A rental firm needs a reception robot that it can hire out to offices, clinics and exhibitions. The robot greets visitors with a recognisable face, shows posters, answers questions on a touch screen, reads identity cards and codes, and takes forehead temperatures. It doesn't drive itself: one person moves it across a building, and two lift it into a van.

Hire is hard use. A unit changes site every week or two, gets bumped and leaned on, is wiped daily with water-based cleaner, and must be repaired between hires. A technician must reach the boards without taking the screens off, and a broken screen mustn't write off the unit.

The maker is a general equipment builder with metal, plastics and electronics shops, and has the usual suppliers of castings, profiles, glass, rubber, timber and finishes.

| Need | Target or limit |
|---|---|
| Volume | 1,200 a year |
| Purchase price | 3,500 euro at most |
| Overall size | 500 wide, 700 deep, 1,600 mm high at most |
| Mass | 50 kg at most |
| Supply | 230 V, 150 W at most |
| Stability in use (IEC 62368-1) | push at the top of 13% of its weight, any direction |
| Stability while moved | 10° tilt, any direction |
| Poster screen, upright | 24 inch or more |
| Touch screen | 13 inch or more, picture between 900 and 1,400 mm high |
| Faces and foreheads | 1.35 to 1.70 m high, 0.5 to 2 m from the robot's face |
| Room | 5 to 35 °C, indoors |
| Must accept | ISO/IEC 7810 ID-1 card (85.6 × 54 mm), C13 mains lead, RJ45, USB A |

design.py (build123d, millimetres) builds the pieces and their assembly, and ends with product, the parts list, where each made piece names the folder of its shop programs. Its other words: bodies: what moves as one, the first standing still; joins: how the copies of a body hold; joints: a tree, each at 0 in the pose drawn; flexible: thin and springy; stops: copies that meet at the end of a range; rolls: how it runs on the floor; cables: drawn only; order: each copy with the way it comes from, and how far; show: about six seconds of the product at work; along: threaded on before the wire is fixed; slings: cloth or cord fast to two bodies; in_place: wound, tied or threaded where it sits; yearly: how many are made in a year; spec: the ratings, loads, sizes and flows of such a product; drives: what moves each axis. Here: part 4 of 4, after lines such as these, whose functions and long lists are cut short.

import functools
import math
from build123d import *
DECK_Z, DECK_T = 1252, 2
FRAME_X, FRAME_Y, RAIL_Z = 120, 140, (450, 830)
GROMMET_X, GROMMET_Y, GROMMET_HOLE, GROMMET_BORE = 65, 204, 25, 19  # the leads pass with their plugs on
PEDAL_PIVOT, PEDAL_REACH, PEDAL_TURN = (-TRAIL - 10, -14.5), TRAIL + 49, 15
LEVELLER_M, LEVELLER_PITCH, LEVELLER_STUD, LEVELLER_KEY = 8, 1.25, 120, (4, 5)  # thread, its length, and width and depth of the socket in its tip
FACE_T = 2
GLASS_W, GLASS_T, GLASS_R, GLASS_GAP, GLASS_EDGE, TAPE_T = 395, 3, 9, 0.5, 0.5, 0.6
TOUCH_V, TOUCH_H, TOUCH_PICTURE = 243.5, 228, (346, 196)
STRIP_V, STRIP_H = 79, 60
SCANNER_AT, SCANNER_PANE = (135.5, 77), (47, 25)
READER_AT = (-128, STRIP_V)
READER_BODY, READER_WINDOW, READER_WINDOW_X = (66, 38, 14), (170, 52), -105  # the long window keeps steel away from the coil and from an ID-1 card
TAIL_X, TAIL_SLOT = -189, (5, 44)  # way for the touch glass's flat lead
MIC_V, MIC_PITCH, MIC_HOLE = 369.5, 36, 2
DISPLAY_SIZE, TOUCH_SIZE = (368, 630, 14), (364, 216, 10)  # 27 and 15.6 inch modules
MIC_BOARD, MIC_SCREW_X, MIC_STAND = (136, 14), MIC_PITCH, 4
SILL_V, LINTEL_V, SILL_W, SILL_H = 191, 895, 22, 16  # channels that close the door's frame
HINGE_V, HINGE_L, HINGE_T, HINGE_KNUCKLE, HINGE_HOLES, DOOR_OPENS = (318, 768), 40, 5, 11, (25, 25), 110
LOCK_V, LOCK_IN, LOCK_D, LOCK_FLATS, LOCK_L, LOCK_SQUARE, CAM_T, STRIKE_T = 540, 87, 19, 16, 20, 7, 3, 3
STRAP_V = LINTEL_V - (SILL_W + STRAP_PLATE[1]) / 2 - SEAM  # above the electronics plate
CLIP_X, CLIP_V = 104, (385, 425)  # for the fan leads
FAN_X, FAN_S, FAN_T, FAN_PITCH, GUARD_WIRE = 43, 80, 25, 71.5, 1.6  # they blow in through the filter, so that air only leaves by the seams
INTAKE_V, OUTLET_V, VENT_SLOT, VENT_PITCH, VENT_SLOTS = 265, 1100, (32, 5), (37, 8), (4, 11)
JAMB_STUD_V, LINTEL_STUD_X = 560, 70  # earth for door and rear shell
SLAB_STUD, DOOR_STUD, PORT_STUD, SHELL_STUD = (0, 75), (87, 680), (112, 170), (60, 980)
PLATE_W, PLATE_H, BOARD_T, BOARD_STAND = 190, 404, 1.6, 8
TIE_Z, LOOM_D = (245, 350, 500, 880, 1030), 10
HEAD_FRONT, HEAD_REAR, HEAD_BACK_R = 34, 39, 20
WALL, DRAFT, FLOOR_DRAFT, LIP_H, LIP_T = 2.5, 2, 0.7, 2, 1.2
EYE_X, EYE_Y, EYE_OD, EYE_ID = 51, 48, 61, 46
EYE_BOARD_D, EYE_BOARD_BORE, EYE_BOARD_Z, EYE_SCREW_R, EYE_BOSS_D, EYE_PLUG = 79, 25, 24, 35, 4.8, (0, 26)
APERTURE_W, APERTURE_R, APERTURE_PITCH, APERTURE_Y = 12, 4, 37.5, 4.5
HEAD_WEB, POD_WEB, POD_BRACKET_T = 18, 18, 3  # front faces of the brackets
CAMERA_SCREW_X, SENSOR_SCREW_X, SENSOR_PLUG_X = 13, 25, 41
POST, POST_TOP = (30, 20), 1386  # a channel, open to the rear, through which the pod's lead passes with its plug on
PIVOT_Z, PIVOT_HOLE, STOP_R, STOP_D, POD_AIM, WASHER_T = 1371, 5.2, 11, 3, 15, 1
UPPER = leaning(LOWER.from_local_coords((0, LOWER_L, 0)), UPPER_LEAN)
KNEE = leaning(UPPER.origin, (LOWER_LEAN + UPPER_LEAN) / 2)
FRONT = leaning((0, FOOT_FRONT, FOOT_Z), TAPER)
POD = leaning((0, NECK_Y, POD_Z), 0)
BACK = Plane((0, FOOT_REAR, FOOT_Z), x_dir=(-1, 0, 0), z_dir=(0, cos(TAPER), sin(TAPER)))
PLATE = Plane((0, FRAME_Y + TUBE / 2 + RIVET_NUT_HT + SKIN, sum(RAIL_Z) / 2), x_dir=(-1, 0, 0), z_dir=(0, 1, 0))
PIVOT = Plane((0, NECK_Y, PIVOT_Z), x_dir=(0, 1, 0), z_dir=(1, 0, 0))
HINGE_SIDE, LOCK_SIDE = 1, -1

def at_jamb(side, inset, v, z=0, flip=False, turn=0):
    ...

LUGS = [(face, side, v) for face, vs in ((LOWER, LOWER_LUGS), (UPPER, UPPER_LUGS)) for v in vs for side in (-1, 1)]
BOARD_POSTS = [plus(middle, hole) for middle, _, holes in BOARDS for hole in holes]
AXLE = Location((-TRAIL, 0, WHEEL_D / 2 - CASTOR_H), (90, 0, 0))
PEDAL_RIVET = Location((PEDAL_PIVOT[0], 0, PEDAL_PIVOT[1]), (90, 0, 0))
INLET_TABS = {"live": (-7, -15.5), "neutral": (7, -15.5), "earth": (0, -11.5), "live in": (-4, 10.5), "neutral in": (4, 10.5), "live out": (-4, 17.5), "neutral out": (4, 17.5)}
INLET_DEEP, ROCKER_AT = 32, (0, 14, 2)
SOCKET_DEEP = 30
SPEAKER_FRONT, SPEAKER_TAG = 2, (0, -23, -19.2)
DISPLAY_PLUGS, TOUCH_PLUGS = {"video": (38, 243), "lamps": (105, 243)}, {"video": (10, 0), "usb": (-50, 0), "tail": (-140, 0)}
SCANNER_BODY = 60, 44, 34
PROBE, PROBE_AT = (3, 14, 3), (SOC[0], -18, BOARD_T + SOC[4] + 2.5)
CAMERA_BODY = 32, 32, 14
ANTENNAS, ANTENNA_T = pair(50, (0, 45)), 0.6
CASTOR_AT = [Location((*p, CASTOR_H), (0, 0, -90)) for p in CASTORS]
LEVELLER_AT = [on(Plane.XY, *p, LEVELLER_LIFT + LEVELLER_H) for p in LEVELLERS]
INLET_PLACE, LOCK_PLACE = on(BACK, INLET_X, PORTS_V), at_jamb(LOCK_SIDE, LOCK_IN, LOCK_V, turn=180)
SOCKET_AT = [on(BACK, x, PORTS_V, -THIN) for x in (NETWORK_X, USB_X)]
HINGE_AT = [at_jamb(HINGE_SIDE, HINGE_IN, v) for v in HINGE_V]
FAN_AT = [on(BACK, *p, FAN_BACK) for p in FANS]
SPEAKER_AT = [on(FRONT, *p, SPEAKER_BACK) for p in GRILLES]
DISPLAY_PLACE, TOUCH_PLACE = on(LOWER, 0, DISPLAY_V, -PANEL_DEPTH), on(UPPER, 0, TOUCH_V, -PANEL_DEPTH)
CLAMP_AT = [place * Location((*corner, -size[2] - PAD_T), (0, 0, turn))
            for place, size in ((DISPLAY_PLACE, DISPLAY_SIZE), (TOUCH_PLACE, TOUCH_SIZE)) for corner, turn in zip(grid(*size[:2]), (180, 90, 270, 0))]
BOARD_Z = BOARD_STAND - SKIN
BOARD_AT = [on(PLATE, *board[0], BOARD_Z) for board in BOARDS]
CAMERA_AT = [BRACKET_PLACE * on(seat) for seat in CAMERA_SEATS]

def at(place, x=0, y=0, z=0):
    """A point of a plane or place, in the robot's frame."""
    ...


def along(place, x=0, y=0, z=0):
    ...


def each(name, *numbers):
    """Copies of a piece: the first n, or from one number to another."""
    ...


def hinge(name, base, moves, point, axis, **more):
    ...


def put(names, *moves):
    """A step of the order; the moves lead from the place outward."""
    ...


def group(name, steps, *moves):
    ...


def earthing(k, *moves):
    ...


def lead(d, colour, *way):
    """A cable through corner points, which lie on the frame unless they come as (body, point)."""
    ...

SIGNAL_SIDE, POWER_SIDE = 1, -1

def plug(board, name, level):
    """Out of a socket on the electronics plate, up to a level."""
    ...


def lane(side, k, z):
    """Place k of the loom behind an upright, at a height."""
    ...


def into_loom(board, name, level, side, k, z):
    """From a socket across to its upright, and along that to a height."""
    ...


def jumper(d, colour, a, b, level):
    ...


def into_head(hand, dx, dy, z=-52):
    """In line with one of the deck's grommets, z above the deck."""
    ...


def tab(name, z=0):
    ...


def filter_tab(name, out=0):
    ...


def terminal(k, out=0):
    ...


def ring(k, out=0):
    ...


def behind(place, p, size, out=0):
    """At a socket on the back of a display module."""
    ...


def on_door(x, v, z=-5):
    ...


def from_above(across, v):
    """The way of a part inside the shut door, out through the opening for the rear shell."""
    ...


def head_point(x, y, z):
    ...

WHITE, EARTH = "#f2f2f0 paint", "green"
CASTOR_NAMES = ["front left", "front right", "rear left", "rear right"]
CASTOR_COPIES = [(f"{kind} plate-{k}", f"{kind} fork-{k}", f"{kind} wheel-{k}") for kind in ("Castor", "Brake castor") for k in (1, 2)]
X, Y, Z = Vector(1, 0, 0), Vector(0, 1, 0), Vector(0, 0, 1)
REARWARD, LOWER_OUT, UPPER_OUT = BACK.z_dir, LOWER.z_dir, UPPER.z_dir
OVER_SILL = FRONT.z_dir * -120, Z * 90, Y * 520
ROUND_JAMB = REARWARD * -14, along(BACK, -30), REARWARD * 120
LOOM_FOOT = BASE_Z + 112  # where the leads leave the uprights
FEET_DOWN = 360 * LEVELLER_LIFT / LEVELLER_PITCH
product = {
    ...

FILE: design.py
    "joints": [
        *[hinge(f"{name} swivel", "frame", f"{name} fork", at(place), Z) for name, place in zip(CASTOR_NAMES, CASTOR_AT)],
        *[hinge(f"{name} roll", f"{name} fork", f"{name} wheel", at(place * AXLE), X) for name, place in zip(CASTOR_NAMES, CASTOR_AT)],
        *[hinge(f"{name} brake", f"{name} fork", f"{name} pedal", at(place * PEDAL_RIVET), -X, range=[0, PEDAL_TURN], holds_by=[f"Brake pedal-{k}", f"Brake castor fork-{k}"])
          for k, name, place in zip((1, 2), CASTOR_NAMES[2:], CASTOR_AT[2:])],
        *[{"name": f"{name} levelling", "type": "screw", "on": "frame", "moves": f"{name} leveller", "at": at(place), "axis": -Z, "pitch": LEVELLER_PITCH, "range": [0, FEET_DOWN]}
          for name, place in zip(CASTOR_NAMES, LEVELLER_AT)],
        hinge("lock", "door", "lock cam", at(LOCK_PLACE), REARWARD, range=[0, 90], holds_by=["Lock plug-1", "Lock barrel-1"]),
        hinge("door", "frame", "door", at(HINGE_AT[0], z=HINGE_KNUCKLE / 2), along(HINGE_AT[0], 0, 1), range=[0, DOOR_OPENS], after={"lock": 90}, holds_by=["Hinge frame leaf-1", "Hinge door leaf-1"]),
        *[hinge(f"fan {k}", "door", f"rotor {k}", at(place), REARWARD) for k, place in enumerate(FAN_AT, 1)],
        hinge("mains switch", "frame", "rocker", at(INLET_PLACE, *ROCKER_AT), BACK.y_dir, range=[0, 18], holds_by=["Mains rocker-1", "Mains inlet-1"]),
        hinge("pod aim", "frame", "pod", PIVOT.origin, -X, range=[-POD_AIM, POD_AIM], holds_by=["Friction washer-1", "Pod bracket-1"]),
    ],
    # the fans are its only motors: it is pushed into place, and the pod is aimed by hand
    "drives": [{"joint": f"fan {k}", "by": [f"Fan frame-{k}", f"Fan rotor-{k}"], "rated": 0.003, "peak": 0.005, "speed": 18000} for k in (1, 2)],
    "stops": [{"joint": "pod aim", "at": angle, "between": ["Pod bracket-1", "Stop pin-1"]} for angle in (-POD_AIM, POD_AIM)]
    + [{"joint": f"{name} levelling", "at": 0, "between": [f"Levelling foot-{k}", f"Foot weld nut-{k}"]} for k, name in enumerate(CASTOR_NAMES, 1)],
    "slings": [["Door strap-1", "frame", "door"]],  # the door's stop
    "rolls": {"along": [0, -1, 0], "wheels": [[f"{name} roll", wheel] for name, (_, _, wheel) in zip(CASTOR_NAMES, CASTOR_COPIES)]},
    # Rails and what they feed; the two-pole mains switch is the only stop, as nothing is driven but the fans.
    #   115/230 V, 1.7 A at 115 V: inlet with T3.15 A fuse and switch, filter, power supply; earth to studs on base, port panel, slab, door and rear shell, and to the supply; the filter's can is screwed to bare metal.
    #   12 V, 17 A from the supply, 8.5 A drawn, to the power board, which fuses each branch: computer and touch display 2.8 A, backlight driver 2.5 A,
    #     hub 1.5 A, amplifier 1 A, two fans 0.4 A (switched by the board's thermostat, whose thermistor lies in the computer's heat sink),
    #     two eye boards 0.2 A (dimmed by the computer through "control").
    #   5 V from the hub, 0.5 A a port: touch controller, card reader, code scanner, face camera, pinhole camera, thermal camera, USB socket.
    #   3.3 V from the computer, 20 mA at most: microphone board. The computer also drives both displays, the amplifier and the antennas.
    "cables": [
        *[lead(2.4, colour, tab(core), tab(core, 22), tab(core + " in", 22), tab(core + " in")) for core, colour in (("live", "brown"), ("neutral", "blue"))],
        *[lead(2.4, colour, tab(core + " out"), tab(core + " out", 36), filter_tab(core + " in", 20), filter_tab(core + " in")) for core, colour in (("live", "brown"), ("neutral", "blue"))],
        lead(2.8, EARTH, tab("earth"), tab("earth", 24), ring(1, 20), ring(1)),
        *[lead(2.4, colour, filter_tab(core), filter_tab(core, 14), terminal(k, 18), terminal(k)) for k, (core, colour) in enumerate((("live", "brown"), ("neutral", "blue")))],
        lead(2.8, EARTH, ring(2), ring(2, 14), terminal(2, 16), terminal(2)),
        lead(2.8, EARTH, ring(3), ring(3, 34), ring(8, 26) - REARWARD * 30, ring(8, 26), ring(8)),
        lead(2.8, EARTH, ring(4), ring(4, 16), lane(POWER_SIDE, 5, LOOM_FOOT - 45), lane(POWER_SIDE, 5, 910), Vector(85, FRAME_Y + 15, 960), at(UPPER, 45, SLAB_STUD[1], -100), ring(6, 27), ring(6)),
        lead(2.8, EARTH, ring(5), ring(5, 14), at(at_jamb(HINGE_SIDE, 84, JAMB_STUD_V + 45, -66)), ("door", ring(7, 22)), ("door", ring(7))),  # bowed for the door's swing
        lead(2.8, EARTH, ring(10), ring(10, 24), at(BACK, 30, LINTEL_V, -62), at(BACK, SHELL_STUD[0], LINTEL_V + 35, -62), ring(9, 26), ring(9)),

        *[lead(3.2, colour, terminal(k), terminal(k, 30 + 6 * n), terminal(k, 30 + 6 * n) + Z * 45, lane(POWER_SIDE, n, LOOM_FOOT - 35) + Y * 12, lane(POWER_SIDE, n, LOOM_FOOT), lane(POWER_SIDE, n, 380), lane(POWER_SIDE, n, 440) + Y * 25,
               *[p + X * (2.5 - 5 * n) for p in plug("power", "supply", 28)[::-1]]) for n, k, colour in ((0, 6, "red"), (1, 3, "black"))],
        *[jumper(3.2, "red", ("power", board), (board, "power"), level) for board, level in (("computer", 50), ("amplifier", 40), ("backlight", 32), ("hub", 45))],
        jumper(2, "grey", ("power", "control"), ("computer", "control"), 55),
        lead(1.6, "black", *plug("power", "thermistor", 61), *[at(BOARD_AT[0], PROBE_AT[0], y, z) for y, z in ((-34, 61 - BOARD_Z), (-34, PROBE_AT[2] + PROBE[2] / 2), (PROBE_AT[1] - PROBE[1] / 2, PROBE_AT[2] + PROBE[2] / 2))]),
        jumper(2, "grey", ("backlight", "dim"), ("computer", "dim"), 36),
        jumper(3, "black", ("amplifier", "sound"), ("computer", "sound"), 30),
        jumper(3, "black", ("hub", "computer"), ("computer", "hub"), 30),
        *[lead(2.6, "grey", *into_loom("amplifier", name, level, POWER_SIDE, k, LOOM_FOOT), Vector(88, FRAME_Y + 14, LOOM_FOOT - 25 - 4 * k), Vector(88, 60, LOOM_FOOT - 25 - 4 * k), at(place, 0, -55, -19), at(place, *SPEAKER_TAG))
          for name, level, k, place in (("left", 34, 2, SPEAKER_AT[0]), ("right", 29, 3, SPEAKER_AT[1]))],
        *[lead(3.6, colour, *into_loom(board, name, level, SIGNAL_SIDE, k, LOOM_FOOT), at(place, z=-SOCKET_DEEP - 45), at(place, z=-SOCKET_DEEP))
          for board, name, level, k, place, colour in (("computer", "network", 56, 7, SOCKET_AT[0], "blue"), ("hub", "port", 33, 6, SOCKET_AT[1], "black"))],
        lead(4, "black", *plug("computer", "display", 34), at(PLATE, -38, 240, 34), behind(DISPLAY_PLACE, DISPLAY_PLUGS["video"], DISPLAY_SIZE, 70), behind(DISPLAY_PLACE, DISPLAY_PLUGS["video"], DISPLAY_SIZE)),
        lead(4, "black", *plug("computer", "touch", 34), at(PLATE, -10, 330, 34), behind(TOUCH_PLACE, TOUCH_PLUGS["video"], TOUCH_SIZE, 75), behind(TOUCH_PLACE, TOUCH_PLUGS["video"], TOUCH_SIZE)),
        lead(0.3, "orange", at(UPPER, TAIL_X, TOUCH_V, TAPE_T - FACE_T), at(UPPER, TAIL_X, TOUCH_V, -32), at(UPPER, TOUCH_PLUGS["tail"][0], TOUCH_V, -32), behind(TOUCH_PLACE, TOUCH_PLUGS["tail"], TOUCH_SIZE)),
        lead(2.6, "grey", *plug("computer", "microphones", 34), at(PLATE, 12, 440, 34), at(UPPER, 0, 335, -85), at(UPPER, 0, 335, -36), at(UPPER, 0, MIC_V, -36), at(UPPER, 0, MIC_V, -FACE_T - MIC_STAND - BOARD_T)),
        lead(3, "white", *into_loom("backlight", "lamps", 30, POWER_SIDE, 0, 900), Vector(88, FRAME_Y + 12, 935), Vector(88, 80, 935), behind(DISPLAY_PLACE, DISPLAY_PLUGS["lamps"], DISPLAY_SIZE, 70), behind(DISPLAY_PLACE, DISPLAY_PLUGS["lamps"], DISPLAY_SIZE)),
        lead(3, "black", *into_loom("hub", "touch", 42, SIGNAL_SIDE, 2, 1045), Vector(-85, FRAME_Y + 14, 1075), behind(TOUCH_PLACE, TOUCH_PLUGS["usb"], TOUCH_SIZE, 65), behind(TOUCH_PLACE, TOUCH_PLUGS["usb"], TOUCH_SIZE)),
        lead(3, "black", *into_loom("hub", "reader", 37, SIGNAL_SIDE, 1, 905), Vector(-85, FRAME_Y + 12, 945), at(UPPER, -70, STRIP_V, -100), at(UPPER, -70, STRIP_V, -32), at(UPPER, *READER_AT, -32), at(UPPER, *READER_AT, -FACE_T - READER_BODY[2])),
        lead(3, "black", *into_loom("hub", "scanner", 32, SIGNAL_SIDE, 0, 900), Vector(-80, FRAME_Y + 12, 930), at(UPPER, 70, SCANNER_AT[1], -110), at(UPPER, 70, SCANNER_AT[1], -28), at(UPPER, SCANNER_AT[0] - SCANNER_BODY[0] / 2, SCANNER_AT[1], -28)),
        *[lead(3, "black", *into_loom("hub", name, level, SIGNAL_SIDE, k, 1060), into_head(hand, -4, 0), into_head(hand, -4, 0, 10), at(place, z=-CAMERA_BODY[2] - 14), at(place, z=-CAMERA_BODY[2]))
          for name, level, k, hand, place in (("face", 47, 3, 1, CAMERA_AT[1]), ("pinhole", 51, 4, -1, CAMERA_AT[0]))],
        *[lead(1.4, "grey", *into_loom("computer", name, level, SIGNAL_SIDE, k, 1070), into_head(hand, 0, 4.5), into_head(hand, 0, 4.5, 28), head_point(hand * ANTENNAS[1][0], ANTENNAS[1][1] - 5, -24), head_point(hand * ANTENNAS[1][0], ANTENNAS[1][1] - 5, WALL + ANTENNA_T - HEAD_REAR))
          for name, level, k, hand in (("wifi", 30, 6, 1), ("mobile", 25, 7, -1))],
        *[lead(2, "white", *into_loom("power", name, level, POWER_SIDE, k, 1065), into_head(hand, 0, -4.5), into_head(hand, 0, -4.5, 8), head_point(hand * GROMMET_X, EYE_Y, -14), head_point(hand * EYE_X, EYE_Y + EYE_PLUG[1], -10), head_point(hand * EYE_X, EYE_Y + EYE_PLUG[1], EYE_BOARD_Z - BOARD_T))
          for name, level, k, hand in (("left eye", 36, 6, -1), ("right eye", 40, 7, 1))],
        lead(3, "black", *into_loom("hub", "pod", 55, SIGNAL_SIDE, 5, 1065), into_head(-1, 4, 0), into_head(-1, 4, 0, 48), head_point(-32, 48, -18), head_point(2, 48, -18),
             head_point(2, 76, -6.2), head_point(2, POST_TOP - DECK_Z + 2, -6.2), ("pod", at(POD, 2, 16, -5.5)), ("pod", at(POD, SENSOR_PLUG_X, APERTURE_Y, -5.5)), ("pod", at(POD, SENSOR_PLUG_X, APERTURE_Y, POD_WEB))),
        *[lead(2.4, "black", *plug("power", name, 45), at(BACK, 56 - 8 * k, 550, -76), at(BACK, 90 - 8 * k, 550, -36), on_door(CLIP_X + 2.5 - 5 * k, CLIP_V[1] + 35),  # bowed for the door's swing
               on_door(CLIP_X + 2.5 - 5 * k, CLIP_V[0] - 24), on_door(CLIP_X - 14 - 5 * k, 332 + 6 * k, -28), on_door(x, 332 + 6 * k, -28), on_door(x, INTAKE_V + FAN_S / 2, -28))
          for k, (name, x) in enumerate((("right fan", FAN_X), ("left fan", -FAN_X)))],
    ],
    "order": [
        # the tower is welded, then coated
        put("Base plate-1"),
        put(each("Earth stud", 4), Z * 30),
        put(each("Mains filter nut", 2) + each("Supply plate nut", 2), -Z * 30),
        put(each("Upright", 2), Z * 30),
        *[step for k in range(1, 5) for step in group(f"stool {k}", [put(f"Castor stool-{k}"), put(each("Castor nut", 4 * k - 3, 4 * k), Z * 60)], -Z * 30)],
        *[step for k in range(1, 5) for step in group(f"foot bracket {k}", [put(f"Foot bracket-{k}"), put(f"Foot weld nut-{k}", -Z * 30)], -Z * 30)],
        put(each("Rail", 2), Y * 200),
        put(each("Frame tie", 4), -Y * 30),
        *group("pedestal front", [put("Pedestal front-1"), put(each("Speaker stud", 8), FRONT.z_dir * -100)], -Y * 120),
        *group("left side", [put("Left side-1"), put(each("Side rib", 2), X * 120), put(each("Panel standoff", 8)[::2] + each("Hinge nut", 4) + ["Earth stud-5"], REARWARD * -25, X * 120)], -X * 150),
        *group("right side", [put("Right side-1"), put(each("Side rib", 3, 4), -X * 120), put(each("Panel standoff", 8)[1::2] + ["Strike-1"], REARWARD * -25, -X * 120)], X * 150),
        *group("strap anchor", [put("Strap plate-1"), put("Strap stud-1", REARWARD * 30)], *ROUND_JAMB),
        put("Deck-1", -Y * 100),
        put("Slab back-1", UPPER_OUT * 400),
        put("Sill-1", REARWARD * 60),
        *group("lintel", [put("Lintel-1"), put("Earth stud-10", REARWARD * -30)], REARWARD * 60),
        put(each("Rivet nut", 4), Y * 250),
        put(each("Grommet", 2), Z * 30),
        put("Door seal-1", REARWARD * 60),
        # castors and feet
        *[put([*copies, *([f"Brake pedal-{k - 1}"] if k > 1 else [])], -Z * 90) for k, copies in enumerate(CASTOR_COPIES)],
        put(each("Castor screw, thread lock", 16), -Z * 90),
        put(each("Levelling foot", 4), -Z * 160),
        # pedestal electrics
        put(each("Speaker gasket", 2), *OVER_SILL),
        *[put([f"Speaker {part}-{k}" for part in ("frame", "magnet", "cone", "terminals")], *OVER_SILL) for k in (1, 2)],
        put(each("Speaker nut", 8), *OVER_SILL),
        *group("supply", [put(["Power supply-1", "Supply terminal block-1", "Terminal cover-1"]), put("Supply plate-1", -Z * 30), put(each("Supply screw", 4), -Z * 30)], Z * 120, Y * 480),
        put(each("Supply plate screw", 2), Z * 120, Y * 380),
        put(["Mains filter-1", *each("Mains filter terminal block", 2)], Z * 20, Y * 220),
        put(each("Mains filter screw", 2), Z * 40, Y * 220),
        *[step for k in range(1, 5) for step in earthing(k, Z * 45, Y * 200)],
        *earthing(5, REARWARD * -25, X * 60, REARWARD * 120),
        *earthing(10, REARWARD * -25, -Z * 50, REARWARD * 120),
        # the slab is welded and coated, fitted out face down, and hung by its top rim on the slab back's flange; its screws then draw it onto the knee
        *group("slab", [
            put("Face plate-1"),
            *group("display ledge", [put("Display ledge-1"), put(each("Display standoff", 4), LOWER_OUT * 30)], LOWER_OUT * -300),
            *group("touch ledge", [put("Touch ledge-1"), put(each("Touch standoff", 4) + each("Reader standoff", 4) + each("Microphone standoff", 2), UPPER_OUT * 30), put("Earth stud-6", UPPER_OUT * -30)], UPPER_OUT * -400),
            put("Lower rim-1", LOWER_OUT * -300),
            put("Upper rim-1", KNEE.z_dir * -300),
            *[step for k, (face, _, _) in enumerate(LUGS, 1) for step in group(f"lug {k}", [put(f"Slab lug-{k}"), put(f"Lug nut-{k}", face.z_dir * 30)], face.z_dir * -350)],
            put("Display tape-1", LOWER_OUT * 40),
            put(["Touch tape-1", "Reader tape-1"], UPPER_OUT * 40),
            put("Display glass-1", LOWER_OUT * 40),
            put(["Touch glass-1", "Reader glass-1"], UPPER_OUT * 40),
            put("Top seal-1", UPPER.y_dir * 40),
            put(each("Acoustic membrane", 4), UPPER_OUT * -350),
            put([*each("Microphone gasket", 4), "Card reader-1", "Code scanner-1"], UPPER_OUT * -350),
            put(["Microphone board-1", *each("Reader screw", 4)], UPPER_OUT * -350),
            put(each("Microphone screw", 2), UPPER_OUT * -350),
            *earthing(6, UPPER_OUT * -350),
            *group("display", [put(["Display module-1", "Display cell-1"]), put("Display gasket-1", LOWER_OUT * 40)], LOWER_OUT * -300),
            *group("touch display", [put(["Touch display module-1", "Touch display cell-1"]), put("Touch gasket-1", UPPER_OUT * 40)], UPPER_OUT * -350),
            *[step for k, place in enumerate(CLAMP_AT, 1) for step in group(f"clamp {k}", [put(f"Panel clamp-{k}"), put(f"Clamp pad-{k}", along(place, z=30))], along(place, z=-350))],
            put(each("Clamp screw", 4), LOWER_OUT * -300),
            put(each("Clamp screw", 5, 8), UPPER_OUT * -350),
        ], UPPER_OUT * 400),
        *[step for k, (face, _, _) in enumerate(LUGS, 1) for step in group(f"slab screw {k}", [put(f"Slab screw-{k}"), put(f"Slab washer-{k}", face.z_dir * 30)], face.z_dir * -150)],
        # head and pod are built on the bench and screwed down from inside
        *group("head", [
            put("Head bracket-1"),
            put(each("Head nut", 4), Z * 15, Y * 60),
            put("Neck post-1", Z * 140),
            put("Neck-1", Z * 60),
            put(each("Neck screw", 2), -Z * 100),
            put(["Pinhole camera-1", "Face camera-1"], along(CAMERA_AT[0], z=-30), Y * 60),
            put(each("Camera screw", 4), along(CAMERA_AT[0], z=40)),
            *group("sensor", [put("Pod bracket-1"), put("Friction bush-1", X * 10, Y * 40), put("Thermal camera-1", -Y * 40), put(each("Sensor screw", 2), Y * 40)], Z * 40),
            put(["Pivot bush-1", "Stop pin-1"], X * 130),
            *group("pivot bolt", [put("Pivot bolt-1"), put("Pivot washer-1", X * 60), put("Friction washer-1", X * 60)], -X * 130),
            *[put(name, X * 130) for name in ("Pivot washer-2", "Wave washer-1", "Pivot nut-1")],
            *group("pod front", [put("Pod front-1"), put("Pod bezel-1", -Y * 20)], -Y * 80),
            put(each("Pod front screw", 4), Y * 70),
            put("Pod window-1", -Y * 20),
            put("Pod rear-1", Y * 70),
            put(each("Pod rear screw", 4), Y * 60),
            *group("head front", [
                put("Head front-1"),
                put("Head face-1", -Y * 20),
                put(each("Eye ring", 2), Y * 50),
                put(each("Eye board", 2), Y * 50),
                put(each("Eye board screw", 6), Y * 50),
            ], -Y * 80),
            put(each("Head front screw", 2), Y * 70),
            put(["Pinhole window-1", "Lens window-1"], -Y * 20),
            put(each("Light pipe", 2), -Y * 20),
            *group("head rear", [put("Head rear-1"), put(each("Antenna", 2), -Y * 60)], Y * 80),
            put(each("Head rear screw", 4), Y * 60),
        ], Z * 30),
        put(each("Head screw", 4), -Z * 40, Y * 150),
        # boards, looms and rear panels
        *group("electronics", [
            put("Electronics plate-1"),
            put(each("Board standoff", len(BOARD_POSTS)), -Y * 30),
            put(["Computer board-1", "Computer heat sink-1", "Modem-1"], Y * 40),
            put(["Thermistor-1", "USB hub-1", "Amplifier-1", "Backlight driver-1", "Power board-1"], Y * 40),
            put(each("Board screw", len(BOARD_POSTS)), Y * 40),
        ], Y * 200),
        put(each("Plate screw", 4), Y * 200),
        {"put": each("Cable tie", 2 * len(TIE_Z)), "in_place": "tied"},
        *[put(name, REARWARD * 90) for name in ("Door strap-1", "Strap washer-1", "Strap nut-1")],
        *group("door", [
            put("Door-1"),
            *group("filter holder", [put("Filter holder-1"), put(each("Fan stud", 8), REARWARD * 50)], REARWARD * -40),
            put(["Earth stud-7", "Lock plate-1", "Strap plate-2", *each("Hinge nut", 5, 8)], REARWARD * -40),
            put(["Strap stud-2", "Door rib-1"], REARWARD * -40),
            put(each("Cable clip", 2), REARWARD * -40),
            put("Filter pad-1", BACK.y_dir * 100, REARWARD * -40),
            *earthing(7, REARWARD * -40),
            put(["Lock barrel-1", "Lock plug-1"], REARWARD * 40),
            put("Lock nut-1", REARWARD * -40),
            *[put([f"Fan frame-{k}", f"Fan rotor-{k}"], REARWARD * -50) for k in (1, 2)],
            put(each("Fan guard", 2), REARWARD * -30),
            put(each("Fan nut", 8), REARWARD * -30),
        ], REARWARD * 60),
        *[put([f"Hinge frame leaf-{k}", f"Hinge door leaf-{k}"], REARWARD * 30) for k in (1, 2)],
        put(each("Hinge screw, thread lock", 8), REARWARD * 30),
        *[put(name, *from_above(-20, STRAP_V)) for name in ("Strap washer-2", "Strap nut-2")],
        *[put(name, *from_above(50, LOCK_V)) for name in ("Lock cam-1", "Cam washer-1", "Cam screw, thread lock-1")],
        *group("port panel", [
            put("Port panel-1"),
            put([*each("Inlet nut", 2), "Earth stud-8"], REARWARD * -40),
            *earthing(8, REARWARD * -40),
            put(["Network socket-1", "USB socket-1"], REARWARD * -40),
            put(["Mains inlet-1", "Mains rocker-1"], REARWARD * 50),
            put(each("Inlet screw", 2) + each("Socket screw", 4), REARWARD * 30),
            put(each("Blade receptacle", len(INLET_TABS)), REARWARD * -30),
        ], REARWARD * 70),
        *group("rear shell", [put("Rear shell-1"), put("Earth stud-9", REARWARD * -40), *earthing(9, REARWARD * -40)], REARWARD * 70),
        put(each("Panel screw", 8), REARWARD * 30),
    ],
    "show": [
        {"move": {"roll": 400}, "seconds": 1.5},
        {"move": {"front left swivel": 180, "front right swivel": 180, "rear left swivel": 180, "rear right swivel": 180}, "seconds": 0.7},
        {"move": {"rear left brake": PEDAL_TURN, "rear right brake": PEDAL_TURN, "mains switch": 18}, "seconds": 0.4},
        {"light": True, "seconds": 0.4},
        {"move": {"pod aim": -POD_AIM}, "seconds": 0.5},
        {"move": {"pod aim": POD_AIM}, "seconds": 0.8},
        {"move": {"lock": 90}, "seconds": 0.4},
        {"move": {"door": DOOR_OPENS, "fan 1": 1080, "fan 2": 1080}, "seconds": 1.5},
        {"move": {f"{name} levelling": FEET_DOWN for name in CASTOR_NAMES}, "seconds": 0.6},
    ],
    "spec": {"size": [None, 596, 1446], "grams": 42500, "volts": 230, "watts": 150},  # the brake pedals stand 7 beyond that depth when they trail rearward
}
